Small steel fabricators weld brackets, frames and tanks in batches too short for a dedicated line and too long for a hand welder. They need a floor-mounted six-axis robot arm for arc welding with wire, carrying its own wire spool, wire feeder and torch. They run the cell themselves and pay for every repair. Worn parts must therefore be changed in the cell with hand tools, and taught programs must still fit afterwards.

The arm works in spatter, fume and grinding dust, close to clamps and fixtures. The torch cable must not catch on them. Power source and controls stand in a separate cabinet.

It must fit:
- a floor plate with four M16 anchors on a 224 mm square
- an S300 spool, 300 mm across, 103 mm wide, with 15 kg of 1.2 mm wire
- a torch mount centred on 55 mm and 45 mm diameters, with six M4 screws on a 67 mm circle and a 24 mm cable entering on its axis

The maker has machining, sheet-metal, welding, paint and assembly shops. It buys from foundries, die casters, forges, moulders, gear cutters, extruders and drive makers.

| Target | Value |
|---|---|
| Reach, base axis to wrist centre | 1.45 m |
| Load at the flange, besides the torch | 6 kg |
| Base swing; torch roll | ±150°; ±180° |
| Speed, three main joints; wrist joints | 150°/s; 200°/s |
| Repeatability | ±0.1 mm |
| Welding current | 350 A at 60% duty |
| Mass with a full spool | 220 kg at most |
| Volume | 1,000 a year |
| Factory cost without torch, feeder and cabinet | €6,500 |

# The design

**What the shoulder has to hold**

Reach and load settle the shoulder, so I start there. I put it 115 mm ahead of the base axis, with a 585 mm lower arm. The forearm axis runs 200 mm above the elbow and the wrist lies 725 mm along it. Stretched out, that is 115 + 585 + √(200² + 725²) = 1,452 mm.

My mass estimates are 19 kg for the lower arm at 0.29 m from the shoulder, 22 kg for the elbow with feeder at 0.7 m, 17 kg for the forearm at 1.14 m, 6 kg for wrist and torch at 1.45 m, and the 6 kg load at 1.49 m. That makes 58 kg m, or about 570 N m.

This decides where the spool goes. On the elbow its 15.7 kg would add 108 N m and pass the 600 N m of the reducer I want. On the floor it would need a long wire hose that moves with every swing. I hang it on the turret, beside the shoulder, where it never loads axis 2.

It also decides the metal. The castings above the shoulder come to about 25 kg in A356 aluminium. Iron is 2.7 times as dense, so they would gain some 42 kg. That breaks both the shoulder torque and the 220 kg limit. Base and turret load no lifting axis, so they are iron, which is cheap per kilogram and serves the cost aim.

**Six drives**

Each motor is a servo with a brake.

| Axis | Needed | Rated | Drive |
|---|---|---|---|
| 1 | acceleration only | 390 N m | 1.5 kW, ratio 32.54 × 72/23 = 102 |
| 2 | 570 N m | 600 N m | 2 kW, ratio 121 |
| 3 | about 222 N m | 245 N m | 1 kW, ratio 107.66 |
| 4 | about 23 N m, wrist bent | 65 N m | 400 W, ratio 50 × 50/32 = 78 |
| 5 | 16 N m | 34 N m | 200 W, ratio 80 |
| 6 | 6 N m, load 100 mm off axis | 25 N m | 200 W, ratio 30 × 44/20 = 66 |

Arm and load give axis 1 about 75 kg m² at full stretch. Its 1,150 N m peak brings that to 169°/s in about 0.2 s. The static tilting moment on its main bearings is about 650 N m, which I must still confirm against the supplier's rating.

Axes 1 to 3 get two-stage cycloidal reducers, because they take shock and carry the arm on their own bearings. Axes 4 to 6 get strain wave units, which are lighter and can be hollow.

**Keeping the middle open**

A torch cable slung outside the forearm would sweep through the fixtures, so it goes through axis 4, between two forearm beams and out through the flange. Every drive near it must leave the centre line free.

Wrist motors in the elbow would need two drive tubes nested round the cable inside axis 4. I put both motors across a box under the forearm instead. Toothed belts on 235 and 340 mm centres run along the outside of the beams. One belt drives the reducer of axis 5. The other drives a cross shaft on axis 5, a mitre pair, a layshaft beside the cable and a spur gear round it. Motor 6 therefore has to make up every degree that axis 5 turns, which the controller does.

The wrist hangs between a reducer in one beam and a 60 × 78 mm ball bearing in the other. Their seats are bored in line in one set-up.

Axis 1 has the same problem. A motor on the axis would force the harness round the outside through 300° of swing. I stand the motor 95 mm off the axis, so the harness rises through a 46 mm sleeve. The squares of all lead diameters add up to 1,146 mm², against 2,116 for the bore, so it is 54% full.

**Cables**

Welding current heats its 70 mm² cable: 350² × 0.00027 Ω × 0.6 is 20 W a metre cold and nearer 25 W hot. From the turret on it runs apart from the motor leads. At the shoulder both bundles cross in one wide loop between two saddles. They then rise through the hollow lower arm. Motor leads and gas enter the elbow in a conduit; the welding cable goes to the feeder. Feeder and torch stand on insulators. The wire is live back to its spool, and a steel basket spool on a metal spindle would let welding current into the castings. The spindle is therefore acetal, and so is the cap on its end, or the cap's screw would be live within a finger's reach of the hole in the lid. The screws through the spindle's flange take only 3 N m, so as not to crush it. The strength of both parts has to be tested, and so does the wear of the thread that the cap's screw turns in at each change of spool.

**Castings, sheet and plastic**

At 1,000 a year, sand castings with cores suit the base, turret, lower arm, elbow, forearm and wrist. All are hollow, and all but the base carry two drives or more. Weldments would need stress relief and many more joints; permanent dies with sand cores would tie up money in large tools. Cored holes get at least 3 mm of stock where a bearing, reducer or motor seats, and outside faces along the draw get 1.2° of draft.

The two side covers are shallow and open, so they are gravity die cast. Flat plates are cut by laser. The spool case is vacuum formed from ABS: an injection tool for a case 340 mm across is hard to pay back at this volume.

**Stops and zero marks**

Axes 1 to 3 stop on polyurethane sleeves over 20 mm steel pins, a few degrees beyond the software limits. At the shoulder, 1,500 N m on 126 mm is 11.9 kN. About 22 mm up the pin that gives 262 N m over a section modulus of 785 mm³, or 330 MPa, so the pins are quenched and tempered 42CrMo4. The elbow's pin takes more, 612 N m on 48 mm or 12.8 kN, which is about 360 MPa at the same height. Both sums hold only for a motor pushing at its peak. At 169°/s the stretched arm brings ½ × 75 × 2.95², or about 330 J, to the axis 1 pin. Whether pins and cast bosses survive such a blow has to be worked out before release; if they don't, they must grow. After a full-speed crash pin and sleeve are changed; the pin has a puller thread.

Each axis has a mechanical zero, either a 4 mm key across two grooves or a pin through two holes, so a changed motor can be set again without measuring gear. Motor 2 or 3 takes its brake with it and lets the arm drop. Before either is unscrewed, the lower arm is therefore set upright and the level forearm strapped down on a trestle 1.18 m high, 450 mm ahead of the elbow. In this pose both joints carry the 222 N m of axis 3, which is about 490 N on the trestle, so it must be good for 100 kg. A dead motor can't drive the arm there, so the trestle must be adjustable in height and take the forearm at the same place where it has stopped. With the arm straight out, 570 N m on 585 + 450 mm is about 550 N. How the arm is held where it leans back, or where no trestle fits under it, has to be worked out before such a motor is unscrewed. A lithium cell keeps the encoder counts. It has to be changed with the cabinet switched on, so that the encoders stay powered and keep their counts. Meanwhile a padlocked switch in the cabinet cuts the servo, brake, feeder and welding supplies and leaves only the encoders theirs.

**Building and mending it**

The turret with reducer 1 goes on the base, then motor 1, reducer 2, motor 2 and the lower arm. The elbow is built on the bench and screwed on. Forearm, wrist and wrist motors follow. Cables are pulled before the covers close, and spool, feeder and torch come last.

In service, either wrist belt comes off after eight cover screws and three motor-plate screws. The cell sits behind a small cover at the back of the base.

**Against the brief**

- Reach: met, 1,452 mm.
- Load of 6 kg: to be tested. On my mass estimates axis 2 has only 30 N m left with the load's centre at the flange, and harness and grease can use up most of that. Axis 3 has 23 N m. The parts must be weighed before release, and a larger reducer chosen where they pass its rating. Stiffness under load is open too.
- Travel: met by the joints, ±167° at the base for ±150° and ±210° at the torch for ±180°; how long the cables bear the twist is to be tested.
- Speed: met, 169°/s on axes 1 to 3 where 150 is asked, and 300, 220 and 427°/s at the wrist where 200 is. Axis 6 is closest to its 5,000 rpm motor limit, at 427/6 × 66 = 4,700 rpm.
- Repeatability: to be tested.
- 350 A at 60%: to be tested. Socket and feeder outlet are rated at 400 A and the torch neck at 350 A, but the neck's duty and the heat inside the base sleeve are open.
- Mass: met, 195 kg estimated against 220: 170 for the arm and 25 for spool, case, feeder and torch.
- Floor, spool and torch interfaces: met, with four 18 mm holes on a 224 mm square, a 50 mm spindle with room for 300 × 103 mm, and a flange with 55 and 45 mm pilots, six M4 on 67 mm and at least 25.6 mm of bore for the cable.
- Volume: the processes suit 1,000 a year.
- Cost: not costed, so the €6,500 isn't shown; drives and castings have to be quoted first. Iron below the shoulder, sand castings, laser-cut plates and the formed spool case serve it.
- Torch cable clear of fixtures: missed. It runs through the arm, but lies free in the open channel, exposed to spatter, and its slack can bow out above the channel when the wrist bends far down. A thin sheet hood must close the channel over that bow, and axis 5 must stop short of its 130° upward, where the wrist dips into the channel; the hood's height has to be tried at full wrist bend, and its weight comes off axis 2's 30 N m. Spatter can still come up between the beams ahead of the wrist motors, so the cable's jacket has to be tried there. The cable has 2 mm to one wrist cheek and 0.8 mm round it in the last sleeve, so its wear is to be tested.
- Spatter, fume and dust elsewhere: open. Gaskets close the wrist belts and the connector box, but the axis 4 sleeve turns in a hole 1 mm clear all round, and the two plates behind its belt stand 2 mm apart. Both gaps let dust in to the belt. Seals must go there; they aren't in the model yet.
- Repairs with hand tools: missed for the axis 1 reducer. Its screws can be reached with the foot on the floor: once the connector box, the cable saddle and the harness are out, the cable tunnel is 130 mm wide and 113 mm high, and a long ratchet reaches the farthest screw, 245 mm in. But the turret must then be lifted off with the arm, so lifting eyes must go on it; their places and a pose in which the arm hangs level have to be worked out. The harness runs through the middle of this reducer, and has to come out of the base before the turret lifts. Reducers 2 and 3 are missed too: the arm beyond them, about 64 and 45 kg, must hang from a hoist while they are changed, and where to sling it is still to be settled. The axis 4 belt encircles the torch cable and wrist leads, so these must be pulled back first. The collar stands 1.5 mm above the floor of the axis 4 zeroing groove, so a slot in it, 5 mm wide and 2 mm deep, lets the straight key pass. Changing a dead motor 2 or 3 is open in the poses where the trestle can't hold the arm.
- Programs still fitting after a repair: to be tested.

Axes 4 to 6 have no hard stops and rely on the controller. The shoulder loop's flexing life is also still to be proved.

The hood, the limit that axis 5 needs under it, the seals at the axis 4 belt and the lifting eyes aren't in the model that follows, and all hold up its release: each guards a person or a must of the brief.

design.py (build123d, millimetres) builds the pieces and their assembly, and ends with product, the parts list, where each made piece names the folder of its shop programs. Its other words: bodies: what moves as one, the first standing still; joins: how the copies of a body hold; joints: a tree, each at 0 in the pose drawn; holds_by: the pair that keeps a setting, or hand, or load; couples: gears, screws, belts and cables; cables: drawn only; order: each copy with the way it comes from, and how far; show: about six seconds of the product at work; stands: false if it is held, hung or bolted down; mounted: what a wall, door or bench holds; yearly: how many are made in a year; spec: the ratings, loads, sizes and flows of such a product; drives: what moves each axis; tools: tool points with their payload; tolerances: datums, sizes and fits that matter, by piece. Part 1 of 5:

FILE: design.py
"""Six-axis hollow-wrist welding robot, 1.45 m reach, with wire reel, feeder and torch."""

import math
from dataclasses import dataclass
from functools import cache

from build123d import *


@dataclass(frozen=True)
class Holes:
    """Round features made from one side, such as "+Z". Spots are in the other two axes; mouth and floor lie along the side's axis."""

    name: str
    how: str  # drill, tap, ream, spot (flat floor), mill or fit (finished to size)
    side: str
    spots: list
    d: float
    mouth: float
    floor: float
    through: bool = False
    lead: float = 0  # chamfer at the mouth
    island: float = 0  # diameter of a spigot left standing


@dataclass(frozen=True)
class Flat:
    """A face milled to level between two corners, out of the stock that stands above it."""

    name: str
    side: str
    low: tuple
    high: tuple
    level: float
    stock: float = 6
    corner: float = 0


@dataclass(frozen=True)
class Keyway:
    """A round-ended slot milled from one side; its spots are the centres of its two ends."""

    name: str
    side: str
    spots: list
    d: float
    mouth: float
    floor: float


@dataclass(frozen=True)
class Servo:
    """Catalogue sizes of a flange-mounted AC servo motor."""

    frame: float
    flange: float
    body: float
    length: float
    pilot: float
    circle: float
    hole: float
    shaft: float
    reach: float
    key: float
    in_grease: bool  # its pilot has an O-ring, and its shaft an end thread for a gear
    plugs: tuple  # power and encoder: distance behind the flange face, diameter, height over the axis


@dataclass(frozen=True)
class Cycloidal:
    """Catalogue sizes of a two-stage cycloidal reducer; z = 0 is the seat of its flange."""

    pilot: float
    flange: float
    thick: float
    spots: list
    hole: float
    carrier: float
    taps: Holes
    dowel: Holes
    servo: Servo
    motor_face: float


def ring(circle, count, start=0, centre=(0, 0)):
    """Spots evenly spaced on a bolt circle."""
    return [polar(circle / 2, start + 360 * k / count, centre) for k in range(count)]


def polar(radius, angle, centre=(0, 0)):
    return centre[0] + radius * math.cos(math.radians(angle)), centre[1] + radius * math.sin(math.radians(angle))


def grid(across, along, centre=(0, 0)):
    """The four corners of a rectangle, in order round it."""
    return [(centre[0] + i * across / 2, centre[1] + j * along / 2) for i, j in ((-1, -1), (1, -1), (1, 1), (-1, 1))]


AXIS = [(0, 0)]
PITCH = {3: 0.5, 4: 0.7, 5: 0.8, 6: 1, 8: 1.25, 10: 1.5, 12: 1.75}
HEAD = {3: (5.5, 2.5), 4: (7, 3), 5: (8.5, 4), 6: (10, 5), 8: (13, 6), 10: (16, 8), 12: (18, 10)}  # ISO 4762: head, key
KEY_DEPTHS = {2: (1.2, 1), 4: (2.5, 1.8), 5: (3, 2.3), 6: (3.5, 2.8)}  # DIN 6885, by width: in the shaft, in the hub
TAP_RUN_OUT = 2.5  # pitches of drilled hole under a blind thread
DRAFT = 1.2
STOCK = 3  # on cast faces that are machined
EDGE_BREAK = 0.3  # on the square edges that milling leaves on the castings
FACE_CORD, FACE_GROOVE = 3, 2.3  # face O-rings, squeezed 23% in grooves 4 wide
PRINT = 30  # how far cores reach into the sand
GASKET_THICK, GASKET_GAP = 1.2, 1
ZERO_KEY = 4  # at its zero, each axis takes a key across two keyways, or a pin through two reamed holes

# ---- Axes, with the lower arm upright and the forearm level
SHOULDER_X, SHOULDER_Z = 115, 505
ARM_LENGTH = 585
ELBOW_OFFSET = 200
FOREARM_LENGTH = 725
FLANGE_X = 150
POSE_2, POSE_3, POSE_5 = -6, 4, 49  # forward and down are positive
RANGE_1, RANGE_2, RANGE_3 = (-167, 167), (-90, 155), (-80, 80)
RANGE_4, RANGE_5, RANGE_6 = (-190, 190), (-130, 105), (-210, 210)
SHOULDER = (SHOULDER_X, SHOULDER_Z)
ARM_TOP = (0, ARM_LENGTH)
ROLL_AXIS = (0, ELBOW_OFFSET)
WRIST_CENTRE = (FOREARM_LENGTH, 0)

# ---- Hard stops of axes 1 to 3: a cast face meets a polyurethane sleeve on a solid steel pin
OVERRUN, BUFFER_D, BUFFER_HIGH = 3, 30, 30
PIN_D, PIN_SHANK, PIN_COLLAR = 20, 27, 2
STOP_PIN = [(0, -PIN_SHANK), (PIN_D + 0.05, -PIN_SHANK, 1), (PIN_D + 0.05, 0), (27, 0), (27, PIN_COLLAR), (PIN_D + 0.1, PIN_COLLAR), (PIN_D + 0.1, BUFFER_HIGH, 1), (0, BUFFER_HIGH)]
PULLER_TAP = Holes("puller thread", "tap", "+Z", AXIS, 8, BUFFER_HIGH, BUFFER_HIGH - 12)

# ---- Drives
SERVO_130 = Servo(130, 12, 150, 195, 110, 145, 9, 22, 45, 6, True, ((70, 34, 115), (166, 26, 82)))
SERVO_80 = Servo(80, 8, 122, 152, 70, 90, 6.6, 19, 35, 6, True, ((100, 20, 56), (136, 16, 48)))
SERVO_60 = Servo(60, 6, 96, 120, 50, 70, 4.5, 14, 30, 5, False, ((78, 16, 44), (107, 14, 40)))
SERVO_60_SHORT = Servo(60, 6, 80, 102, 50, 70, 4.5, 11, 30, 4, False, ((68, 16, 42), (90, 14, 40)))
MOTOR_PILOT_HIGH, SHAFT_SHOULDER = 5, 6
RATIO_1, RATIO_2, RATIO_3, RATIO_4, RATIO_5, RATIO_6 = 32.54, 121, 107.66, 50, 80, 30
SPUR_MODULE, PINION_TEETH, CENTRE_TEETH, SPUR_BACKLASH = 2, 23, 72, 0.12
WRIST_MODULE, LAYSHAFT_TEETH, WRIST_TEETH, MITRE_TEETH, WRIST_BACKLASH = 1, 20, 44, 24, 0.08
BELT_PITCH, BELT_BACK, CORD_HEIGHT, GROOVE_WIDTH, GROOVE_DEPTH = 5, 1.7, 0.57, 3.3, 2.2  # HTD 5M
ROLL_MOTOR_TEETH, ROLL_TEETH, BEND_TEETH = 32, 50, 24
ROLL_BELT_SPAN, BEND_BELT_SPAN, FLANGE_BELT_SPAN = 71, 235, 340
ROLL_BELT_WIDTH, WRIST_BELT_WIDTH, ROLL_PULLEY_WIDTH, WRIST_PULLEY_WIDTH, PULLEY_FLANGE = 12, 9, 16.5, 13, 1.8
POWER_LEADS = {1: 13, 2: 13, 3: 9.5, 4: 7.5, 5: 7.5, 6: 7.5}  # over the sheath
ENCODER_LEAD, FEEDER_LEAD, GAS_HOSE, WELD_LEAD, TORCH_CABLE = 6.5, 7, 6, 14.5, 24

# ---- Base
FOOT, FOOT_CORNER, FOOT_HIGH, FOOT_PAD, FOOT_RELIEF = 284, 30, 26, 62, 6
ANCHOR_SQUARE = 224
COLUMN_D, COLUMN_TOP = 240, 165
COLUMN_BORE, DECK_Z, NECK_D, NECK_TOP, SPIGOT_D, SPIGOT_TOP = 220, 148, 148, 178, 93, 182
TUNNEL_HALF, TUNNEL_WALL, TUNNEL_END = 74, 9, -166
TUNNEL_CEILING = DECK_Z - 6
BOX_HALF, BOX_FRONT, BOX_BACK, BOX_LOW, BOX_TOP = 118, -182, -275, 7, 184
SIDE_BOSS_Y, SIDE_BOSS_HALF, SIDE_BOSS_LOW, SIDE_SCREW_Z, SIDE_SCREW_SPAN = 151, 40, 129, 146, 56
STOP_RADIUS = 134
BUFFER_1_RADIUS, BUFFER_1_Z, BUFFER_1_BOSS = 146, 186, 26  # meets the turret's lug 2 degrees past the range
SLEEVE_1_D, SLEEVE_1_BORE, SLEEVE_1_LOW, SLEEVE_1_LENGTH = 50, 46, 160, 162
PANEL_Z = (BOX_LOW + BOX_TOP) / 2
BASE_SOLE = Flat("sole", "-Z", (-150, -150), (150, 150), 0)
BASE_RELIEFS = [
    Flat("relief across", "-Z", (FOOT_PAD - FOOT / 2, -150), (FOOT / 2 - FOOT_PAD, 150), FOOT_RELIEF),
    Flat("relief along", "-Z", (-150, FOOT_PAD - FOOT / 2), (150, FOOT / 2 - FOOT_PAD), FOOT_RELIEF),
]
BOX_FACE = Flat("box flange", "-X", (-BOX_HALF - 2, 0), (BOX_HALF + 2, BOX_TOP + 4), BOX_FRONT)
SIDE_FACES = [Flat("side boss", side, (-45, SIDE_BOSS_LOW - 3), (45, COLUMN_TOP), way * SIDE_BOSS_Y) for side, way in (("-Y", -1), ("+Y", 1))]
SIDE_TAPS = [Holes("zero plate threads", "tap", side, ring(SIDE_SCREW_SPAN, 2, 0, (0, SIDE_SCREW_Z)), 8, way * SIDE_BOSS_Y, way * (SIDE_BOSS_Y - 17)) for side, way in (("-Y", -1), ("+Y", 1))]
ZERO_1_DOWELS = Holes("zero plate dowel holes", "ream", "-Y", ring(28, 2, 0, (0, SIDE_SCREW_Z)), 4, -SIDE_BOSS_Y, 7 - SIDE_BOSS_Y)
SOLE_COVER_SEAT = Holes("sole cover seat", "mill", "-Z", AXIS, 250, 0, 10)
SOLE_COVER_TAPS = Holes("sole cover threads", "tap", "-Z", ring(235, 4, 45), 5, SOLE_COVER_SEAT.floor, SOLE_COVER_SEAT.floor + 11)
ANCHOR_SEATS = Holes("anchor seats", "spot", "+Z", grid(ANCHOR_SQUARE, ANCHOR_SQUARE), 32, FOOT_HIGH + 2, 21)
ANCHOR_HOLES = Holes("M16 anchor holes", "drill", "+Z", ANCHOR_SEATS.spots, 18, ANCHOR_SEATS.floor, 0, True)
FLOOR_DOWELS = Holes("floor dowel holes", "ream", "-Z", [(90, -129), (90, 129)], 8, 0, FOOT_HIGH, True)
BASE_CROWN = Holes("spigot face", "mill", "+Z", AXIS, NECK_D + 6, SPIGOT_TOP + 6, SPIGOT_TOP)
BASE_SEAT = Holes("reducer seat", "fit", "+Z", AXIS, NECK_D + 6, SPIGOT_TOP, NECK_TOP, lead=0.8, island=SPIGOT_D - 0.04)
BASE_GROOVE = Holes("O-ring groove", "mill", "+Z", AXIS, 107, NECK_TOP, NECK_TOP - FACE_GROOVE, island=99)
SLEEVE_1_SEAT = Holes("sleeve seat", "fit", "+Z", AXIS, SLEEVE_1_D, SPIGOT_TOP, SLEEVE_1_LOW, lead=0.8)
BASE_CABLE_WAY = Holes("cable way", "mill", "+Z", AXIS, SLEEVE_1_BORE, SLEEVE_1_LOW, DECK_Z - 1, True)
CARRIER_1_SEATS = Holes("carrier screw seats", "spot", "-Z", ring(125, 9), 18, DECK_Z - 1, DECK_Z + 2)
CARRIER_1_HOLES = Holes("carrier screw holes", "drill", "+Z", CARRIER_1_SEATS.spots, 11, NECK_TOP, CARRIER_1_SEATS.floor, True)
BUFFER_1_SEAT = Holes("buffer seat", "spot", "+Z", [(-BUFFER_1_RADIUS, 0)], 30, BUFFER_1_Z + STOCK + 1, BUFFER_1_Z)
PIN_1_SEAT = Holes("stop pin seat", "ream", "+Z", BUFFER_1_SEAT.spots, PIN_D, BUFFER_1_Z, BUFFER_1_Z - PIN_SHANK - 1)
BOX_SCREWS = (172, 110)
BOX_TAPS = Holes("connector box threads", "tap", "-X", grid(*BOX_SCREWS, (0, PANEL_Z)), 5, BOX_FRONT, BOX_FRONT + 8.5)

# ---- Connector box, its plate and the battery board
BOX_WALL, BOX_FLANGE, BOX_EDGE, BOX_WINDOW, BOX_THROAT = 6, 10, 8, (188, 132), (140, 142)
BOX_ENDS = (BOX_BACK + GASKET_GAP, BOX_FRONT - GASKET_GAP)
BOX_END_FACES = [Flat("sealing face", side, BOX_FACE.low, BOX_FACE.high, level) for side, level in zip(("-X", "+X"), BOX_ENDS)]
BOX_SEATS = Holes("screw seats", "spot", "-X", BOX_TAPS.spots, 11, BOX_ENDS[1] - BOX_FLANGE - 1, BOX_ENDS[1] - BOX_FLANGE + 2)
BOX_HOLES = Holes("screw holes", "drill", "+X", BOX_TAPS.spots, 5.8, BOX_ENDS[1], BOX_SEATS.mouth, True)
SHEET_THICK, CLINCH_HOLE = 3, 6.4  # for M5 self-clinching nuts
PANEL_THICK, PANEL_WIDE, PANEL_HIGH = 4, 222, 163
PANEL_SCREWS = [*grid(204, 136), *ring(204, 2), *ring(148, 2, 90)]
PANEL_TAPS = Holes("connector plate threads", "tap", "-X", [(y, z + PANEL_Z) for y, z in PANEL_SCREWS], 5, BOX_ENDS[0], BOX_ENDS[0] + BOX_FLANGE, True)
PLUG_SPOTS = [(-72, 84), (-18, 84)]
PLUG_CUT_OUT, PLUG_SCREWS, PLUG_FLANGE, PLUG_DEPTH, PLUG_INSERT = (35, 82), (32, 103), 4, 112, 18  # size 16B heavy-duty connector
WELD_SOCKET, GAS_UNION = (38, 52), (78, 44)
HATCH, HATCH_WINDOW, HATCH_SIZE, HATCH_SCREWS, HATCH_THICK = (51, 120), (78, 62), (90, 84), (60, 73), 1.5
BOARD_SIZE, BOARD_SCREWS, BOARD_THICK, STANDOFF = (72, 56), (63, 47), 1.6, 8
BOARD_PLUGS, CELL_Y = [(-20 + 8 * k, -19) for k in range(6)], 8
CELL_HOLDER_HOLES = [(way * 23.25, CELL_Y - way * 6) for way in (-1, 1)]  # Keystone 2460 holder for an AA cell
PLUG_TAPS = Holes("connector threads", "tap", "+Z", [spot for plug in PLUG_SPOTS for spot in grid(*PLUG_SCREWS, plug)], 4, PANEL_THICK, 0, True)
HATCH_TAPS = Holes("battery cover threads", "tap", "+Z", grid(*HATCH_SCREWS, HATCH), 4, PANEL_THICK, 0, True)
EARTH_TAP = Holes("earth thread", "tap", "-X", [(0, 152)], 5, BOX_FRONT, BOX_FRONT + 11)
HARNESS_WAY, WELD_WAY, SOLE_WAY = (8.5, 29), (-15.5, 15), (0, SLEEVE_1_BORE)  # through the saddles: off the middle, diameter
SADDLE_SPAN, SADDLE_THICK, SOLE_SADDLE = 62, 2, (-58, 0)
SOLE_NUTS = Holes("nut holes", "drill", "+Z", ring(SADDLE_SPAN, 2, 90, SOLE_SADDLE), CLINCH_HOLE, SHEET_THICK, 0, True)
INDEX_THICK, INDEX_SLOT = 6, 6
INDEX_DOWELS = Holes("dowel holes", "ream", "+Z", [(x, 0) for x, _ in ZERO_1_DOWELS.spots], ZERO_1_DOWELS.d, INDEX_THICK, 0, True)
INDEX_PLATE = [(-42, -16, 3), (42, -16, 3), (42, 30, 3), (17, 32, 3), (15, 46, 3), (-15, 46, 3), (-17, 32, 3), (-42, 30, 3)]

# ---- Turret
DRUM_D, DRUM_LOW, DRUM_TOP, PAD_TOP = 238, 192, 313, 318
BAND_D, BAND_LOW, BAND_HIGH = 236, 172, 19.5
GEAR_ROOM_D, GEAR_ROOM_LOW, GEAR_ROOM_TOP = 216, 246, 293
MOTOR_1_BEARING = 160  # where motor 1 stands round axis 1
MOTOR_1_OFFSET = SPUR_MODULE * (PINION_TEETH + CENTRE_TEETH) / 2
MOTOR_1 = polar(MOTOR_1_OFFSET, MOTOR_1_BEARING)
MOTOR_PAD, MOTOR_PAD_LOW = 136, 259
RING_D, RING_NEAR, RING_FAR = 210, -62, 5
RIB_NEAR, POST_NEAR = -34, -58
RIB = [(60, 260, 8), (141, 260, 8), (141, 385, 110), (200, 452, 8), (60, 500, 8)]  # x, height, blend
POST = [(32, 300, 9), (98, 300, 9), (104, 440, 9), (14, 505, 9), (8, 396, 30), (32, 356, 40)]
SIDE_PAD_Y = -123
TURRET_RIM = Holes("rim", "mill", "-Z", AXIS, DRUM_D + 14, DRUM_LOW - 6, DRUM_LOW)
CASE_1_SEAT = Holes("reducer 1 flange seat", "mill", "-Z", AXIS, 223, DRUM_LOW, 214, lead=0.8)
CASE_1_PILOT = Holes("reducer 1 pilot", "fit", "-Z", AXIS, 182.05, CASE_1_SEAT.floor, GEAR_ROOM_LOW + 1, True, 1)  # 182 F7
CASE_1_CIRCLE = 204
CASE_1_TAPS = Holes("reducer 1 threads", "tap", "-Z", ring(CASE_1_CIRCLE, 8), 10, CASE_1_SEAT.floor, 238)
CENTRE_BEARING_SEAT = Holes("centre gear bearing seat", "fit", "-Z", AXIS, 78, GEAR_ROOM_TOP, 302, lead=0.8)  # 78 H7: the outer ring slides in as reducer 1 is fitted
SLEEVE_SEAL_SEAT = Holes("sleeve seal seat", "fit", "-Z", AXIS, 72, CENTRE_BEARING_SEAT.floor, 311, lead=0.5)
TURRET_CABLE_WAY = Holes("cable way", "mill", "-Z", AXIS, 54, SLEEVE_SEAL_SEAT.floor, PAD_TOP + 6, True)
MOTOR_1_FACE = Flat("motor 1 face", "+Z", (MOTOR_1_OFFSET - 70, -70), (MOTOR_1_OFFSET + 70, 70), PAD_TOP, corner=11)  # turned by MOTOR_1_BEARING
MOTOR_1_PILOT = Holes("motor 1 pilot", "fit", "+Z", [MOTOR_1], SERVO_130.pilot, PAD_TOP, PAD_TOP - 6, lead=0.6)
PINION_WAY = Holes("pinion way", "mill", "+Z", [MOTOR_1], 54, MOTOR_1_PILOT.floor, GEAR_ROOM_TOP - 2, True)
MOTOR_1_TAPS = Holes("motor 1 threads", "tap", "+Z", ring(SERVO_130.circle, 4, MOTOR_1_BEARING + 45, MOTOR_1), 8, PAD_TOP, PAD_TOP - 16)
BRACKET_FACE = Flat("reel bracket pad", "+Z", (-52, -134), (52, -80), PAD_TOP, corner=11)
BRACKET_TAPS = Holes("reel bracket threads", "tap", "+Z", grid(24, 15, (-10, -100)), 8, PAD_TOP, PAD_TOP - 15)
SPARE_TAPS = Holes("accessory threads", "tap", "-Y", ring(54, 2, 0, (0, 303)), 8, SIDE_PAD_Y, SIDE_PAD_Y + 5)
NIPPLE_1_SEAT = Holes("grease nipple seat", "spot", "-Y", [(0, 282)], 12, SIDE_PAD_Y - 1, SIDE_PAD_Y + 1.5)
NIPPLE_1_TAP = Holes("grease inlet", "tap", "-Y", NIPPLE_1_SEAT.spots, 6, NIPPLE_1_SEAT.floor, 2 - GEAR_ROOM_D / 2, True)
RING_FACE = Holes("ring face", "mill", "-Y", [SHOULDER], RING_D + 4, RING_NEAR - 4, RING_NEAR)
CASE_2_SEAT = Holes("reducer 2 flange seat", "mill", "-Y", [SHOULDER], 186, RING_NEAR, -42, lead=0.8)
CASE_2_PILOT = Holes("reducer 2 pilot", "fit", "-Y", [SHOULDER], 151.05, CASE_2_SEAT.floor, -17, lead=1)  # 151 F7
CASE_2_TAPS = Holes("reducer 2 threads", "tap", "-Y", ring(168, 16, 11.25, SHOULDER), 8, CASE_2_SEAT.floor, -24)
INPUT_2_WAY = Holes("input gear way", "mill", "-Y", [SHOULDER], 50, CASE_2_PILOT.floor, RING_FAR + 7, True)
MOTOR_2_FACE = Holes("motor 2 face", "mill", "+Y", [SHOULDER], 190, RING_FAR + 4, RING_FAR)
MOTOR_2_PILOT = Holes("motor 2 pilot", "fit", "+Y", [SHOULDER], SERVO_130.pilot, RING_FAR, RING_FAR - 6, lead=0.6)
MOTOR_2_TAPS = Holes("motor 2 threads", "tap", "+Y", ring(SERVO_130.circle, 4, 45, SHOULDER), 8, RING_FAR, RING_FAR - 15)
NIPPLE_2_SEAT = Holes("grease nipple seat", "spot", "+X", [(-19, SHOULDER_Z)], 18, SHOULDER_X + RING_D / 2 + 1, SHOULDER_X + RING_D / 2 - 9)  # takes a grease gun's coupler of 15
NIPPLE_2_TAP = Holes("grease inlet", "tap", "+X", NIPPLE_2_SEAT.spots, 6, NIPPLE_2_SEAT.floor, NIPPLE_2_SEAT.floor - 8)
NIPPLE_2_WAY = Holes("grease way", "drill", "+X", NIPPLE_2_SEAT.spots, 3, NIPPLE_2_TAP.floor, SHOULDER_X + 74, True)
BUFFER_2 = (130, 242)  # radius and bearing about axis 2: the rear stop, met by a lug on the arm's back
ARM_BUFFER = (126, 80)  # the forward stop stands in the arm's inner face, and meets a lug on the post
BUFFER_2_SEAT = Holes("buffer seat", "spot", "-Y", [polar(*BUFFER_2, SHOULDER)], 30, POST_NEAR - 1, POST_NEAR + 1.5)
PIN_2_SEAT = Holes("stop pin seat", "ream", "-Y", BUFFER_2_SEAT.spots, PIN_D, BUFFER_2_SEAT.floor, BUFFER_2_SEAT.floor + PIN_SHANK + 1)
DRAIN_1_SEAT = Holes("drain plug seat", "spot", "+Y", [(0, GEAR_ROOM_LOW + 11)], 15, DRUM_D / 2 + 1, DRUM_D / 2 - 2)
DRAIN_1_TAP = Holes("grease drain", "tap", "+Y", DRAIN_1_SEAT.spots, 8, DRAIN_1_SEAT.floor, GEAR_ROOM_D / 2 - 2, True)
ZERO_1_GROOVE = Flat("zeroing keyway", "-Y", (-ZERO_KEY / 2, 200), (ZERO_KEY / 2, 234), SIDE_PAD_Y + 2, 3)  # a flat key stands in it and slides down into the zero plate's slot
ZERO_1_TAPS = Holes("key holder threads", "tap", "-Y", ring(48, 2, 0, (0, 219)), 5, SIDE_PAD_Y, SIDE_PAD_Y + 8)
ZERO_2_RADII = (RING_D / 2 - 3, RING_D / 2 + 3)
TURRET_ZERO_KEYWAY = Keyway("zeroing keyway", "-Y", [polar(r, 0, SHOULDER) for r in ZERO_2_RADII], ZERO_KEY, RING_NEAR, RING_NEAR + 10)
TURRET_SEAL, TURRET_SEAL_Z = (150, 170, 8), 3  # over it a gallery gathers the grease that has passed reducer 1
BAND = [(156, 0, 0.5), (BAND_D, 0, 2), (BAND_D, BAND_HIGH, 0.5), (TURRET_SEAL[1], BAND_HIGH, 0.8), (TURRET_SEAL[1], TURRET_SEAL_Z), (156, TURRET_SEAL_Z)]  # diameter, height, chamfer
BAND_TURN = 22.5  # puts the drain between two screws
BAND_GROOVE = Holes("O-ring groove", "mill", "+Z", AXIS, 187, BAND_HIGH, BAND_HIGH - FACE_GROOVE, island=179)
SUMP_SEAT = Holes("drain plug seat", "spot", "+Y", [(0, 13)], 11, BAND_D / 2 + 1, BAND_D / 2 - 2)
SUMP_TAP = Holes("grease drain", "tap", "+Y", SUMP_SEAT.spots, 6, SUMP_SEAT.floor, SUMP_SEAT.floor - 11)
SUMP_WAY = Holes("grease way", "drill", "+Y", SUMP_SEAT.spots, 4, SUMP_TAP.floor, TURRET_SEAL[1] / 2 - 1, True)
BAND_SEATS = Holes("screw seats", "spot", "-Z", ring(CASE_1_CIRCLE, 8, BAND_TURN), 21, 0, 8)
BAND_HOLES = Holes("screw holes", "drill", "-Z", BAND_SEATS.spots, 11, BAND_SEATS.floor, BAND_HIGH, True)
PINION_WIDTH, PINION_LENGTH = 18, 40
PINION_TIP = SPUR_MODULE * (PINION_TEETH + 2)
PINION = [(SERVO_130.shaft, 0, 0.5), (PINION_TIP, 0), (PINION_TIP, PINION_WIDTH), (36, PINION_WIDTH), (36, PINION_LENGTH, 0.5), (SERVO_130.shaft, PINION_LENGTH, 0.5)]

# ---- Reel and its case
BRACKET_THICK, BRACKET_BEND, BRACKET_Y, BRACKET_HALF, BRACKET_TOE, BRACKET_HEAD = 8, 12, -204, 42, -81, 50
CASE_R, CASE_WALL, CASE_DRAFT, CASE_DEEP, LID_DEEP, LID_LAP, OUTLET_DEEP, OUTLET_ANGLE = 170, 2.5, 3, 74, 96, 12, 85, 165
LID_HOLE, OUTLET_HOLE, LID_GAP = 22, 12.2, 0.7
LID_SCREW_ANGLES, LID_SCREW_HOLE, LID_SCREW_CORE = (115, 222, 285), 4.5, 5.6
SPINDLE_CIRCLE = 84
CASE_HOLES = Holes("screw holes", "drill", "+Z", ring(SPINDLE_CIRCLE, 4, 2 * OUTLET_ANGLE - 45), 13, CASE_DEEP, CASE_DEEP - CASE_WALL, True)
SPINDLE_D, SPINDLE_FLANGE, SPINDLE_HUB, REEL_WIDTH, FELT_THICK, REEL_CAP_THICK = 50, 23, 124, 103, 3, 4  # for an ISO 544 S300 spool
STUB_D, DRAG_SPRING, REEL_Z = 18, 8, SPINDLE_FLANGE + FELT_THICK - 0.4  # the cap slides on the stub and follows a spool 3 narrower
SPINDLE_LENGTH = REEL_Z + REEL_WIDTH + REEL_CAP_THICK + DRAG_SPRING
STUB_FLAT = Flat("cap flat", "+X", (-6, SPINDLE_HUB), (6, SPINDLE_LENGTH), 7.5, 2)
SPINDLE = [(0, 0), (102, 0, 1), (102, 9, 1), (68, 9), (68, SPINDLE_FLANGE, 0.5), (SPINDLE_D, SPINDLE_FLANGE), (SPINDLE_D, SPINDLE_HUB, 1.5), (STUB_D, SPINDLE_HUB), (STUB_D, SPINDLE_LENGTH, 0.5), (0, SPINDLE_LENGTH)]
SPINDLE_HOLES = Holes("screw holes", "drill", "+Z", ring(SPINDLE_CIRCLE, 4, 45), 9, 9, 0, True)
SPINDLE_TAP = Holes("end thread", "tap", "+Z", AXIS, 6, SPINDLE_LENGTH, SPINDLE_LENGTH - 16)
SPINDLE_TAPS = Holes("spindle threads", "tap", "-Y", ring(SPINDLE_CIRCLE, 4, 45, (SHOULDER_X, SHOULDER_Z - PAD_TOP)), 8, BRACKET_Y, BRACKET_Y + BRACKET_THICK, True)
BRACKET_SADDLE, BRACKET_SADDLE_TURN = (-16, -151), 55  # the leads leave it forward, and rise in a wide loop to axis 2
BRACKET_SADDLE_TAPS = Holes("cable saddle threads", "tap", "+Z", ring(SADDLE_SPAN, 2, BRACKET_SADDLE_TURN, BRACKET_SADDLE), 5, BRACKET_THICK, 0, True)

# ---- Lower arm: axis 2 at the origin, axis 3 above it
ARM_HEAD_R, ARM_WALL, ARM_EDGE = 82, 7, 11
ARM_WAIST = [(60, 140, 160), (50, 330, 1500), (50, 490, 130)]  # half width, height, blend
ARM_OUTER = [(-122, -130), (-140, 20, 300), (-191, 185, 300), (-191, 440, 300), (-100, 700)]  # y, height, blend
ARM_INNER = [(-61, 700), (-61, 503, 120), (-90, 400, 400), (-90, 235, 400), (-64, 120, 120), (-64, -130)]
ARM_HOLLOW = [(-110, 60, 8), (-143, 60, 8), (-183, 187, 290), (-183, 438, 290), (-146, 545, 8), (-86, 545, 8), (-86, 452, 200), (-98, 400, 200), (-98, 150, 80), (-110, 110, 60)]
LOW_POCKET_R, LOW_POCKET_FLOOR, LOW_SLOT_END = 88, -108, 176
TOP_POCKET_R, TOP_POCKET_FLOOR, TOP_SLOT_END, SLOT_R = 68, -84, 475, 27
ARM_RELIEF = Holes("room for the case screws", "mill", "+Y", AXIS, 188, -63, -74)
ARM_CASE_ROOM = Holes("room for reducer 2", "mill", "+Y", AXIS, 156, ARM_RELIEF.floor, -84)
CARRIER_2_PILOT = Holes("reducer 2 pilot", "fit", "+Y", AXIS, 130, ARM_CASE_ROOM.floor, -88, lead=0.8)
CARRIER_2_SPOTS = [polar(53, group + step) for group in (30, 150, 270) for step in (-39, -13, 13, 39)]
CARRIER_2_SEATS = Holes("reducer 2 screw seats", "spot", "-Y", CARRIER_2_SPOTS, 21, LOW_POCKET_FLOOR - 3, LOW_POCKET_FLOOR + 2)
CARRIER_2_HOLES = Holes("reducer 2 screw holes", "drill", "+Y", CARRIER_2_SPOTS, 11, CARRIER_2_PILOT.floor, LOW_POCKET_FLOOR, True)
ARM_TOP_FACE = Holes("top head face", "mill", "+Y", [ARM_TOP], 118, -56, -64)
CARRIER_3_PILOT = Holes("reducer 3 pilot", "fit", "+Y", [ARM_TOP], 96, ARM_TOP_FACE.floor, -68, lead=0.8)
CARRIER_3_SPOTS = [polar(38, group + step) for group in (90, 210, 330) for step in (-30, 0, 30)]
CARRIER_3_SEATS = Holes("reducer 3 screw seats", "spot", "-Y", [(x, z + ARM_LENGTH) for x, z in CARRIER_3_SPOTS], 17, TOP_POCKET_FLOOR - 3, TOP_POCKET_FLOOR + 4)
CARRIER_3_HOLES = Holes("reducer 3 screw holes", "drill", "+Y", CARRIER_3_SEATS.spots, 9, CARRIER_3_PILOT.floor, TOP_POCKET_FLOOR, True)
DOWEL_2_BEARING, DOWEL_3_BEARING = 210, 150
DOWEL_2_HEAD, DOWEL_3_HEAD, DOWEL_SHANK = 10, 8, 12  # diameters of the heads, length of the shanks
CARRIER_2_DOWEL, CARRIER_3_DOWEL = polar(53, DOWEL_2_BEARING), polar(38, DOWEL_3_BEARING)
ARM_DOWELS = [
    Holes("reducer 2 dowel hole", "ream", "+Y", [CARRIER_2_DOWEL], 8, CARRIER_2_PILOT.floor, LOW_POCKET_FLOOR, True),
    Holes("reducer 3 dowel hole", "ream", "+Y", [(CARRIER_3_DOWEL[0], CARRIER_3_DOWEL[1] + ARM_LENGTH)], 6, CARRIER_3_PILOT.floor, TOP_POCKET_FLOOR, True),
]
ARM_GROOVES = [Holes("O-ring groove", "mill", "+Y", pilot.spots, 57, pilot.floor, pilot.floor - FACE_GROOVE, island=49) for pilot in (CARRIER_2_PILOT, CARRIER_3_PILOT)]
DRAIN_SEATS = [Holes("drain plug seat", "spot", "-Y", [spot], 15, floor - 1, floor + 2) for spot, floor in (((0, 0), LOW_POCKET_FLOOR), (ARM_TOP, TOP_POCKET_FLOOR))]
DRAIN_TAPS = [Holes("grease drain", "tap", "-Y", seat.spots, 8, seat.floor, pilot.floor, True) for seat, pilot in zip(DRAIN_SEATS, (CARRIER_2_PILOT, CARRIER_3_PILOT))]
CLAMP_SEATS = Holes("outer clamp seats", "spot", "-Y", grid(70, 206, (0, 307)), 15, -192, -186.5)
CLAMP_TAPS = Holes("outer clamp threads", "tap", "-Y", CLAMP_SEATS.spots, 6, CLAMP_SEATS.floor, CLAMP_SEATS.floor + 8)
ARM_SADDLE = (0, 68)
ARM_SADDLE_SEATS = Holes("cable saddle seats", "spot", "-Y", ring(SADDLE_SPAN, 2, 0, ARM_SADDLE), 22, LOW_POCKET_FLOOR - 15, LOW_POCKET_FLOOR - 11)
ARM_SADDLE_TAPS = Holes("cable saddle threads", "tap", "-Y", ARM_SADDLE_SEATS.spots, 5, ARM_SADDLE_SEATS.floor, ARM_SADDLE_SEATS.floor + 10)
ARM_ZERO_KEYWAY = Keyway("zeroing keyway", "+Y", [(r, 0) for r in ZERO_2_RADII], ZERO_KEY, ARM_RELIEF.mouth, -76)
ARM_BUFFER_SEAT = Holes("buffer seat", "mill", "+Y", [polar(*ARM_BUFFER)], 32, -63, -70)
ARM_PIN_SEAT = Holes("stop pin seat", "ream", "+Y", ARM_BUFFER_SEAT.spots, PIN_D, ARM_BUFFER_SEAT.floor, LOW_POCKET_FLOOR - 3, True)
ZERO_3 = (92, 8)  # from axis 3; a screw keeps the pin hole clean
ZERO_3_SEAT = Holes("zero screw seat", "spot", "-Y", [(ZERO_3[0], ARM_LENGTH + ZERO_3[1])], 15, -119, -115)
ZERO_3_TAP = Holes("zero screw thread", "tap", "-Y", ZERO_3_SEAT.spots, 8, ZERO_3_SEAT.floor, -101)
ARM_ZERO_HOLE = Holes("zeroing pin hole", "ream", "+Y", ZERO_3_SEAT.spots, 6, -87, ZERO_3_TAP.floor, True)

# ---- Elbow: axis 3 at the origin, axis 4 along x above it
ELBOW_R, ELBOW_HALF, ELBOW_WALL, STRUT_ANGLE, SHELF_Z, STRUT_TOP = 73, 57, 8, 40, 76, 156
BELT_CASE_D, BELT_CASE_BACK, BARREL_D, BARREL_BACK, BARREL_FRONT = 150, 170, 180, 207, 248
BELT_ROOM_D, BELT_ROOM_FRONT, BELT_LOBE_D = 126, 200, 68
MOTOR_4 = (0, ELBOW_OFFSET - ROLL_BELT_SPAN)
CONDUIT_SPOT, CONDUIT_D, LEAD_BORE = (124, 84), 36, 22  # the conduit's bore is 31
CASE_3_SEAT = Holes("reducer 3 flange seat", "mill", "-Y", AXIS, 134, -ELBOW_HALF - 1, -26)
CASE_3_PILOT = Holes("reducer 3 pilot", "fit", "-Y", AXIS, 113, CASE_3_SEAT.floor, -1, lead=1)
CASE_3_TAPS = Holes("reducer 3 threads", "tap", "-Y", ring(123, 16, 11.25), 5, CASE_3_SEAT.floor, -14)
INPUT_3_WAY = Holes("input gear way", "mill", "-Y", AXIS, 40, CASE_3_PILOT.floor, 22, True)
MOTOR_3_FACE = Holes("motor 3 face", "mill", "+Y", AXIS, 116, ELBOW_HALF + 1, 18)
MOTOR_3_PILOT = Holes("motor 3 pilot", "fit", "+Y", AXIS, SERVO_80.pilot, MOTOR_3_FACE.floor, 12, lead=0.6)
MOTOR_3_TAPS = Holes("motor 3 threads", "tap", "+Y", ring(SERVO_80.circle, 4, 45), 6, MOTOR_3_FACE.floor, 4.5)
CONDUIT_HOLE = Holes("conduit hole", "mill", "-Y", [CONDUIT_SPOT], 44, -ELBOW_HALF - 1, -ELBOW_HALF + ELBOW_WALL + 1, True)
LEAD_HOLE = Holes("motor 3 lead hole", "mill", "+Y", [CONDUIT_SPOT], 30, ELBOW_HALF + 1, ELBOW_HALF - ELBOW_WALL - 1, True)
BUFFER_3, PIN_3_BOSS = (108, 34), 31  # radius and bearing about axis 3: it meets the arm's front flank or its rear lug on a lever of 48, with 13 kN at peak torque
BUFFER_3_SEAT = Holes("buffer seat", "spot", "-Y", [polar(*BUFFER_3)], 30, -ELBOW_HALF - 1, -ELBOW_HALF + 1.5)
PIN_3_SEAT = Holes("stop pin seat", "ream", "-Y", BUFFER_3_SEAT.spots, PIN_D, BUFFER_3_SEAT.floor, BUFFER_3_SEAT.floor + PIN_SHANK + 1)
ELBOW_ZERO_HOLE = Holes("zeroing pin hole", "ream", "-Y", [ZERO_3], ARM_ZERO_HOLE.d, -ELBOW_HALF, 6 - ELBOW_HALF)
NIPPLE_3_SEAT = Holes("grease nipple seat", "spot", "-X", [(-3, 0)], 12, -ELBOW_R - 1, -ELBOW_R + 2)
NIPPLE_3_TAP = Holes("grease inlet", "tap", "-X", NIPPLE_3_SEAT.spots, 6, NIPPLE_3_SEAT.floor, NIPPLE_3_SEAT.floor + 8)
NIPPLE_3_WAY = Holes("grease way", "drill", "-X", NIPPLE_3_SEAT.spots, 3, NIPPLE_3_TAP.floor, -55, True)
SHELF_FACE = Flat("feeder shelf", "+Z", (-80, -62), (58, 62), SHELF_Z)
SHELF_TAPS = Holes("feeder bracket threads", "tap", "+Z", grid(96, 56, (-10, 14)), 6, SHELF_Z, SHELF_Z - 12)
BARREL_FACE = Holes("barrel face", "mill", "+X", [ROLL_AXIS], BARREL_D + 8, BARREL_FRONT + 6, BARREL_FRONT)
CASE_4_PILOT = Holes("reducer 4 pilot", "fit", "+X", [ROLL_AXIS], 130, BARREL_FRONT, 220, lead=1)
PULLEY_WAY = Holes("pulley way", "mill", "+X", [ROLL_AXIS], 90, CASE_4_PILOT.floor, BELT_ROOM_FRONT - 1, True)
CASE_4_SEATS = Holes("reducer 4 screw seats", "spot", "-X", ring(108, 12, 15, ROLL_AXIS), 11, BELT_ROOM_FRONT - 4, BELT_ROOM_FRONT + 4)
CASE_4_HOLES = Holes("reducer 4 screw holes", "drill", "+X", CASE_4_SEATS.spots, 6.6, CASE_4_PILOT.floor, CASE_4_SEATS.floor, True)
BELT_CASE_FACES = [
    Flat("rear plate face", "-X", (-92, STRUT_TOP + 2), (92, 290), BELT_CASE_BACK, corner=10.5),
    Flat("motor plate face", "-X", (-48, 93), (48, 190), BELT_CASE_BACK, corner=10.5),
    Flat("foot of the motor plate face", "-X", (-39, 87), (39, 107), BELT_CASE_BACK, corner=5.5),
]
REAR_PLATE_SPOTS = [polar(69, angle) for angle in (-22, 34, 90, 146, 202)]
REAR_PLATE_TAPS = Holes("rear plate threads", "tap", "-X", [(y, z + ELBOW_OFFSET) for y, z in REAR_PLATE_SPOTS], 4, BELT_CASE_BACK, BELT_CASE_BACK + 10)
ROLL_PLATE_SLOTS = [(-33, -32), (33, -32), (40, 15), (-40, 15)]
ROLL_PLATE_TAPS = Holes("motor plate threads", "tap", "-X", [(y, z + MOTOR_4[1]) for y, z in ROLL_PLATE_SLOTS], 5, BELT_CASE_BACK, BELT_CASE_BACK + 12)
ZERO_4 = (228, ELBOW_OFFSET)
ZERO_4_FACE = Flat("zero pad", "-Y", (205, 165), (250, 235), -92)
ZERO_4_TAPS = Holes("zero plate threads", "tap", "-Y", ring(38, 2, 90, ZERO_4), 4, ZERO_4_FACE.level, ZERO_4_FACE.level + 8)
ZERO_PLATE, ZERO_PLATE_THICK = (28, 56), 2
MOTOR_PLATE_THICK, REAR_PLATE_THICK, SLOT_TRAVEL = 6, 4, 4
FEEDER_BRACKET, FEEDER_BRACKET_THICK, FEEDER_PAD_THICK, FEEDER_FOOT = ((-87, -50), (46, 55)), 20, 3, 12
FEEDER_BRACKET_SEATS = Holes("screw seats", "spot", "+Z", SHELF_TAPS.spots, 11, FEEDER_BRACKET_THICK, 10)
FEEDER_BRACKET_HOLES = Holes("screw holes", "drill", "+Z", SHELF_TAPS.spots, 6.6, FEEDER_BRACKET_SEATS.floor, 0, True)
FEEDER_TAPS = Holes("feeder threads", "tap", "+Z", [(-80, -28), (-80, 42), (14, 42)], 6, FEEDER_BRACKET_THICK, 0, True)
FEEDER_Z = SHELF_Z + FEEDER_BRACKET_THICK + FEEDER_PAD_THICK
FEEDER_MOTOR, FEEDER_MOTOR_D, FEEDER_INLET, FEEDER_OUTLET = (2, 180 - FEEDER_Z), 146, -92, 122
VALVE_FRONT, VALVE_SIDE, TERMINAL_BAR = 82, 42, 50
KNOB_TAPS = Holes("pressure knob threads", "tap", "+Z", [(-58, 0), (68, 0)], 8, ELBOW_OFFSET - FEEDER_Z + 28, ELBOW_OFFSET - FEEDER_Z + 14)
OUTLET_TAP = Holes("outlet thread", "tap", "+X", [(0, ELBOW_OFFSET - FEEDER_Z)], 12, 86, 71)
COLLAR_D, COLLAR_BACK, COLLAR_WIDTH, COLLAR_CIRCLE = 188, 249.5, 28, 148
COLLAR = [(166, 0, 0.5), (COLLAR_D, 0, 1.5), (COLLAR_D, COLLAR_WIDTH, 1.5), (160.2, COLLAR_WIDTH, 0.8), (160.2, 14.5), (132, 14.5), (132, 8.5), (166, 8.5)]
COLLAR_HOLES = Holes("screw holes", "drill", "-Z", ring(COLLAR_CIRCLE, 12, 15), 5.5, 8.5, 14.5, True)
COLLAR_KEY_WAY = Flat("zeroing key way", "-X", (-ZERO_KEY / 2 - 0.5, -1), (ZERO_KEY / 2 + 0.5, COLLAR_WIDTH + 1), 2 - COLLAR_D / 2)  # the key passes over its floor to the forearm's keyway
SLEEVE_4_D, SLEEVE_4_BORE, SLEEVE_4_LENGTH = 54, 50, 140

# ---- Forearm: axis 4 is x, measured from the elbow's offset
ROOT_D, ROOT_BACK, ROOT_FRONT = 184, 278, 313
BEAM_HEEL, BEAM_KNEE, BEAM_R, BEAM_WALL = (385, -52), (520, -52), 62, 8
BEAM_FACE, BEAM_GAP, GAP_BACK = 81, 46, 548
HOOD_ROOT = [(0, 70), (52, 65, 16), (79, 12, 20), (79, -40, 20), (40, -79, 20), (0, -83)]  # half section: y, z, blend
HOOD_TIP = [(0, 45), (60, 41, 8), (78, 12, 20), (78, -30, 20), (40, -50, 20), (0, -53)]
HOOD_END = 672
BEAM_RECESS, BEAM_RECESSES = 3.5, [[(375, 26, 3), (600, 32, 20), (662, 24, 10), (662, -62, 10), (582, -82, 6), (582, -18, 20)], [(557, -86, 4), (574, -84, 4), (574, -30, 4), (557, -28, 4)]]
POCKET_FLOOR, SEAT_Y, MOTOR_ROOM_HALF, WRIST_MOTOR_Z = 56, 58, 47, -67  # the beams' webs are two thirds as thick as the cast seats that they feed
CHANNEL_FLOOR, CHANNEL_LIP = -22, 32  # the torch cable dips over this radius when the wrist points up
MOTOR_5 = (FOREARM_LENGTH - math.sqrt(BEND_BELT_SPAN**2 - WRIST_MOTOR_Z**2), WRIST_MOTOR_Z)
MOTOR_6 = (FOREARM_LENGTH - math.sqrt(FLANGE_BELT_SPAN**2 - WRIST_MOTOR_Z**2), WRIST_MOTOR_Z)
WRIST_PLATE_SLOTS = [(-58, -17), (-58, 17), (42, 14)]
BEAM_RISE = math.degrees(math.atan2(-BEAM_KNEE[1], FOREARM_LENGTH - BEAM_KNEE[0]))
COVER_SCREW_R, COVER_BOSS_R = 54.5, 6.5
COVER_SPOTS = [
    *[polar(COVER_SCREW_R, angle, BEAM_HEEL) for angle in (90, 180, 270)],
    *[polar(COVER_SCREW_R, BEAM_RISE + side, polar(run, BEAM_RISE, BEAM_KNEE)) for run in (16, 158) for side in (90, -90)],
    polar(COVER_SCREW_R, 0, WRIST_CENTRE),
]
ROOT_FACE = Holes("root face", "mill", "-X", AXIS, ROOT_D + 16, ROOT_BACK - 6, ROOT_BACK)
ROOT_PILOT = Holes("reducer 4 pilot", "fit", "-X", AXIS, 160, ROOT_BACK, ROOT_BACK + 3, lead=0.6)
SLEEVE_4_SEAT = Holes("sleeve seat", "fit", "-X", AXIS, SLEEVE_4_D, ROOT_PILOT.floor, 300, lead=0.8)
ROOT_CABLE_WAY = Holes("cable way", "mill", "-X", AXIS, SLEEVE_4_BORE, SLEEVE_4_SEAT.floor, ROOT_FRONT + 12)
ROOT_TAPS = Holes("reducer 4 threads", "tap", "-X", COLLAR_HOLES.spots, 5, ROOT_PILOT.floor, ROOT_PILOT.floor + 14)
ROOT_HOLES = Holes("accessory holes", "drill", "-X", [polar(85, angle) for angle in (20, 60, 120, 160)], 5, ROOT_BACK, ROOT_FRONT + 2, True)
# The wrist motors are plugged in through a hatch in the channel's floor
LEAD_HATCH, LEAD_WINDOW, LEAD_COVER, LEAD_SCREWS, LEAD_COVER_THICK = (446, 0), (82, 72), (116, 86), (100, 56), 2
LEAD_ENTRIES, LEAD_ENTRY_D, LEAD_PITCH = [(-12, 21), (12, -21)], 24, 9
LEAD_COVER_SEAT = Flat("lead cover seat", "+Z", *grid(LEAD_COVER[0] + 2, LEAD_COVER[1] + 2, LEAD_HATCH)[::2], CHANNEL_FLOOR - 2, corner=10.5)
LEAD_COVER_TAPS = Holes("lead cover threads", "tap", "+Z", grid(*LEAD_SCREWS, LEAD_HATCH), 4, LEAD_COVER_SEAT.level, WRIST_MOTOR_Z + 34, True)
BEAM_FACES = [Flat("cover face", side, (ROOT_FRONT + 6, -120), (792, 68), way * BEAM_FACE, 4) for side, way in (("-Y", -1), ("+Y", 1))]
COVER_TAPS = [Holes("cover threads", "tap", side, COVER_SPOTS, 4, way * BEAM_FACE, way * (BEAM_FACE - 10)) for side, way in (("-Y", -1), ("+Y", 1))]
PLATE_PADS = [
    Holes("motor plate pads", "spot", side, [(motor[0] - way * x, motor[1] + z) for x, z in WRIST_PLATE_SLOTS], 18, way * (SEAT_Y + STOCK + 1), way * SEAT_Y)
    for side, way, motor in (("-Y", -1, MOTOR_5), ("+Y", 1, MOTOR_6))
]
PLATE_TAPS = [Holes("motor plate threads", "tap", pads.side, pads.spots, 4, pads.floor, pads.floor - math.copysign(13, pads.floor)) for pads in PLATE_PADS]
WRIST_SEATS = [Holes("axis 5 seat", "mill", side, [WRIST_CENTRE], 95, way * (SEAT_Y + STOCK + 1), way * SEAT_Y) for side, way in (("-Y", -1), ("+Y", 1))]
CASE_5_PILOT = Holes("reducer 5 pilot", "fit", "-Y", [WRIST_CENTRE], 72, -SEAT_Y, 1 - BEAM_GAP, True, 0.6)
CASE_5_TAPS = Holes("reducer 5 threads", "tap", "-Y", ring(82, 8, 22.5, WRIST_CENTRE), 4, -SEAT_Y, -BEAM_GAP, True)
SUPPORT_SEAT = Holes("support bearing seat", "fit", "+Y", [WRIST_CENTRE], 78, SEAT_Y, BEAM_GAP - 1, True, 0.5)  # bored in line with the pilot; the outer ring floats in it
SUPPORT_Y = 47
ZERO_5 = (74, 2)  # from axis 5; a screw keeps the pin hole clean
ZERO_5_SEAT = Holes("zero screw seat", "spot", "-Y", [(FOREARM_LENGTH + ZERO_5[0], ZERO_5[1])], 11, -71, -68)
ZERO_5_TAP = Holes("zero screw thread", "tap", "-Y", ZERO_5_SEAT.spots, 5, ZERO_5_SEAT.floor, -56)
FOREARM_ZERO_HOLE = Holes("zeroing pin hole", "ream", "-Y", ZERO_5_SEAT.spots, 4, ZERO_5_TAP.floor, -BEAM_GAP, True)
COVER_R, COVER_WALL, COVER_DRAFT, COVER_STOCK = 60.5, 4, 8, 2
COVER_CROWN = [(300, 18), (668, 18), (676, 21), (706, 21), (800, 14)]  # x, height
COVER_FACE = Flat("sealing face", "-Z", (320, -118), (790, 66), 0, 3)
COVER_SCALLOPS = Holes("screw scallops", "spot", "+Z", COVER_SPOTS, 14, 22, 7)
COVER_HOLES = Holes("screw holes", "drill", "+Z", COVER_SPOTS, 4.5, COVER_SCALLOPS.floor, 0, True)

# ---- Wrist: axis 5 is y, axis 6 is x
WRIST_R, WRIST_HALF, RIDGE_BACK, RIDGE_TOP, SLOT_END = 40, 44, -34, 54, 86
WRIST_BARREL_D, WRIST_BARREL_BACK, WRIST_BARREL_FRONT = 116, 95, 113
NEAR_CHEEK, FAR_CHEEK = -28, 14
LAYSHAFT_Y = WRIST_MODULE * (LAYSHAFT_TEETH + WRIST_TEETH) / 2
CHEEK_FACES = [Holes("cheek face", "mill", side, AXIS, 76, way * (WRIST_HALF + 4), way * WRIST_HALF) for side, way in (("-Y", -1), ("+Y", 1))]
OUTPUT_5_FACE = Holes("reducer 5 seat", "mill", "-Y", AXIS, 57, -WRIST_HALF, 2 - WRIST_HALF, lead=0.4)
OUTPUT_5_PILOT = Holes("reducer 5 pilot", "fit", "+Y", AXIS, 16, NEAR_CHEEK + 1, -WRIST_HALF, True)  # reamed in line with the bevel room
OUTPUT_5_SEATS = Holes("reducer 5 screw seats", "spot", "+Y", ring(31, 8, 22.5), 9.5, NEAR_CHEEK + 1, NEAR_CHEEK - 2)
OUTPUT_5_HOLES = Holes("reducer 5 screw holes", "drill", "-Y", OUTPUT_5_SEATS.spots, 5.5, OUTPUT_5_FACE.floor, NEAR_CHEEK, True)
BEVEL_ROOM = Holes("bevel room", "fit", "+Y", AXIS, 42, WRIST_HALF, FAR_CHEEK - 1, True, 0.5)
TRUNNION_TAPS = Holes("trunnion threads", "tap", "+Y", ring(51, 6, 30), 4, WRIST_HALF, WRIST_HALF - 10)
WRIST_FACE = Holes("barrel face", "mill", "+X", AXIS, WRIST_BARREL_D + 6, WRIST_BARREL_FRONT + 6, WRIST_BARREL_FRONT)
SPUR_ROOM = Holes("reducer 6 pilot", "fit", "+X", AXIS, 90, WRIST_BARREL_FRONT, 102, lead=0.5)
SPUR_SEAL_SEAT = Holes("seal seat", "fit", "+X", AXIS, 42, SPUR_ROOM.floor, SPUR_ROOM.floor - 4, lead=0.4)
SLEEVE_6_SEAT = Holes("sleeve seat", "fit", "+X", AXIS, 36, SPUR_SEAL_SEAT.floor, SLOT_END + 2, lead=0.4)
WRIST_CABLE_WAY = Holes("cable way", "mill", "+X", AXIS, 33, SLEEVE_6_SEAT.floor, SLOT_END - 6)
SLEEVE_6 = [(32, 0), (36.06, 0, 0.4), (36.06, 7), (28, 7), (28, 50, 0.3), (25.6, 50, 0.5), (25.6, 7), (27.5, 2.5)]  # bell-mouthed; keeps the torch cable off the wave generator
SPUR_GREASE_TAP = Holes("spur room grease port", "tap", "-Y", [(106, 0)], 6, -WRIST_BARREL_D / 2, 1 - SPUR_ROOM.d / 2, True)
BEVEL_GREASE_TAP = Holes("bevel room grease port", "tap", "+Z", [(-6, 25)], 6, 30, 18, True)
BEVEL_GREASE_WAY = Holes("grease plug way", "spot", "+Z", BEVEL_GREASE_TAP.spots, 6.6, RIDGE_TOP + 2, BEVEL_GREASE_TAP.mouth)
WRIST_ZERO_HOLE = Holes("zeroing pin hole", "ream", "-Y", [ZERO_5], FOREARM_ZERO_HOLE.d, -WRIST_HALF, 8 - WRIST_HALF)

LAYSHAFT_SEAT = Holes("layshaft bearing seat", "fit", "+X", [(LAYSHAFT_Y, 0)], 16, SPUR_ROOM.floor, 25.4, lead=0.4)  # 16 H7: the outer rings slide in, and the locked spacer locates them
LAYSHAFT_WAY = Holes("layshaft way", "drill", "+X", LAYSHAFT_SEAT.spots, 13.5, LAYSHAFT_SEAT.floor, 18, True)
CASE_6_TAPS = Holes("reducer 6 threads", "tap", "+X", ring(102, 8, 22.5), 4, WRIST_BARREL_FRONT, 102)
SPACER_TAP = Holes("spacer lock thread", "tap", "+Z", [(62, LAYSHAFT_Y)], 5, 19, 7, True)
SPACER_WAY = Holes("spacer lock way", "spot", "+Z", SPACER_TAP.spots, 5.5, RIDGE_TOP + 2, SPACER_TAP.mouth)
WRIST_RING = [(110.2, 0, 0.5), (124, 0, 1), (124, 14.5, 1.5), (89, 14.5, 0.5), (89, 6.5), (110.2, 6.5)]
WRIST_RING_SEATS = Holes("screw seats", "spot", "+Z", CASE_6_TAPS.spots, 8, 14.5, 10.5)
WRIST_RING_HOLES = Holes("screw holes", "drill", "+Z", CASE_6_TAPS.spots, 4.5, WRIST_RING_SEATS.floor, 6.5, True)
TOOL_CIRCLE = 67
TOOL_FLANGE = [(80, -20, 0.5), (92, -20, 0.5), (92, 0, 1), (54.98, 0), (54.98, 3, 0.5), (45, 3, 0.5), (45, -3), (30, -3), (30, -14), (80, -14)]  # hollow-wrist torch face: pilots 55 and 45, six M4
TOOL_TAPS = Holes("tool threads", "tap", "+Z", ring(TOOL_CIRCLE, 6), 4, 0, -10)
FLANGE_SEATS = Holes("screw seats", "spot", "+Z", ring(TOOL_CIRCLE, 6, 30), 9.5, 0, -6)
FLANGE_HOLES = Holes("screw holes", "drill", "+Z", FLANGE_SEATS.spots, 5.5, FLANGE_SEATS.floor, -14, True)
TOOL_DOWEL = Holes("tool dowel hole", "ream", "+Z", [polar(39.5, 75)], 4, 0, -7)
RING_ZERO_KEYWAY = Keyway("zeroing keyway", "+Z", [(42, 0), (56, 0)], ZERO_KEY, WRIST_RING_SEATS.mouth, WRIST_RING_SEATS.mouth - 2)
FLANGE_ZERO_KEYWAY = Keyway("zeroing keyway", "+X", [(0, -23), (0, -10)], ZERO_KEY, 46, 44)
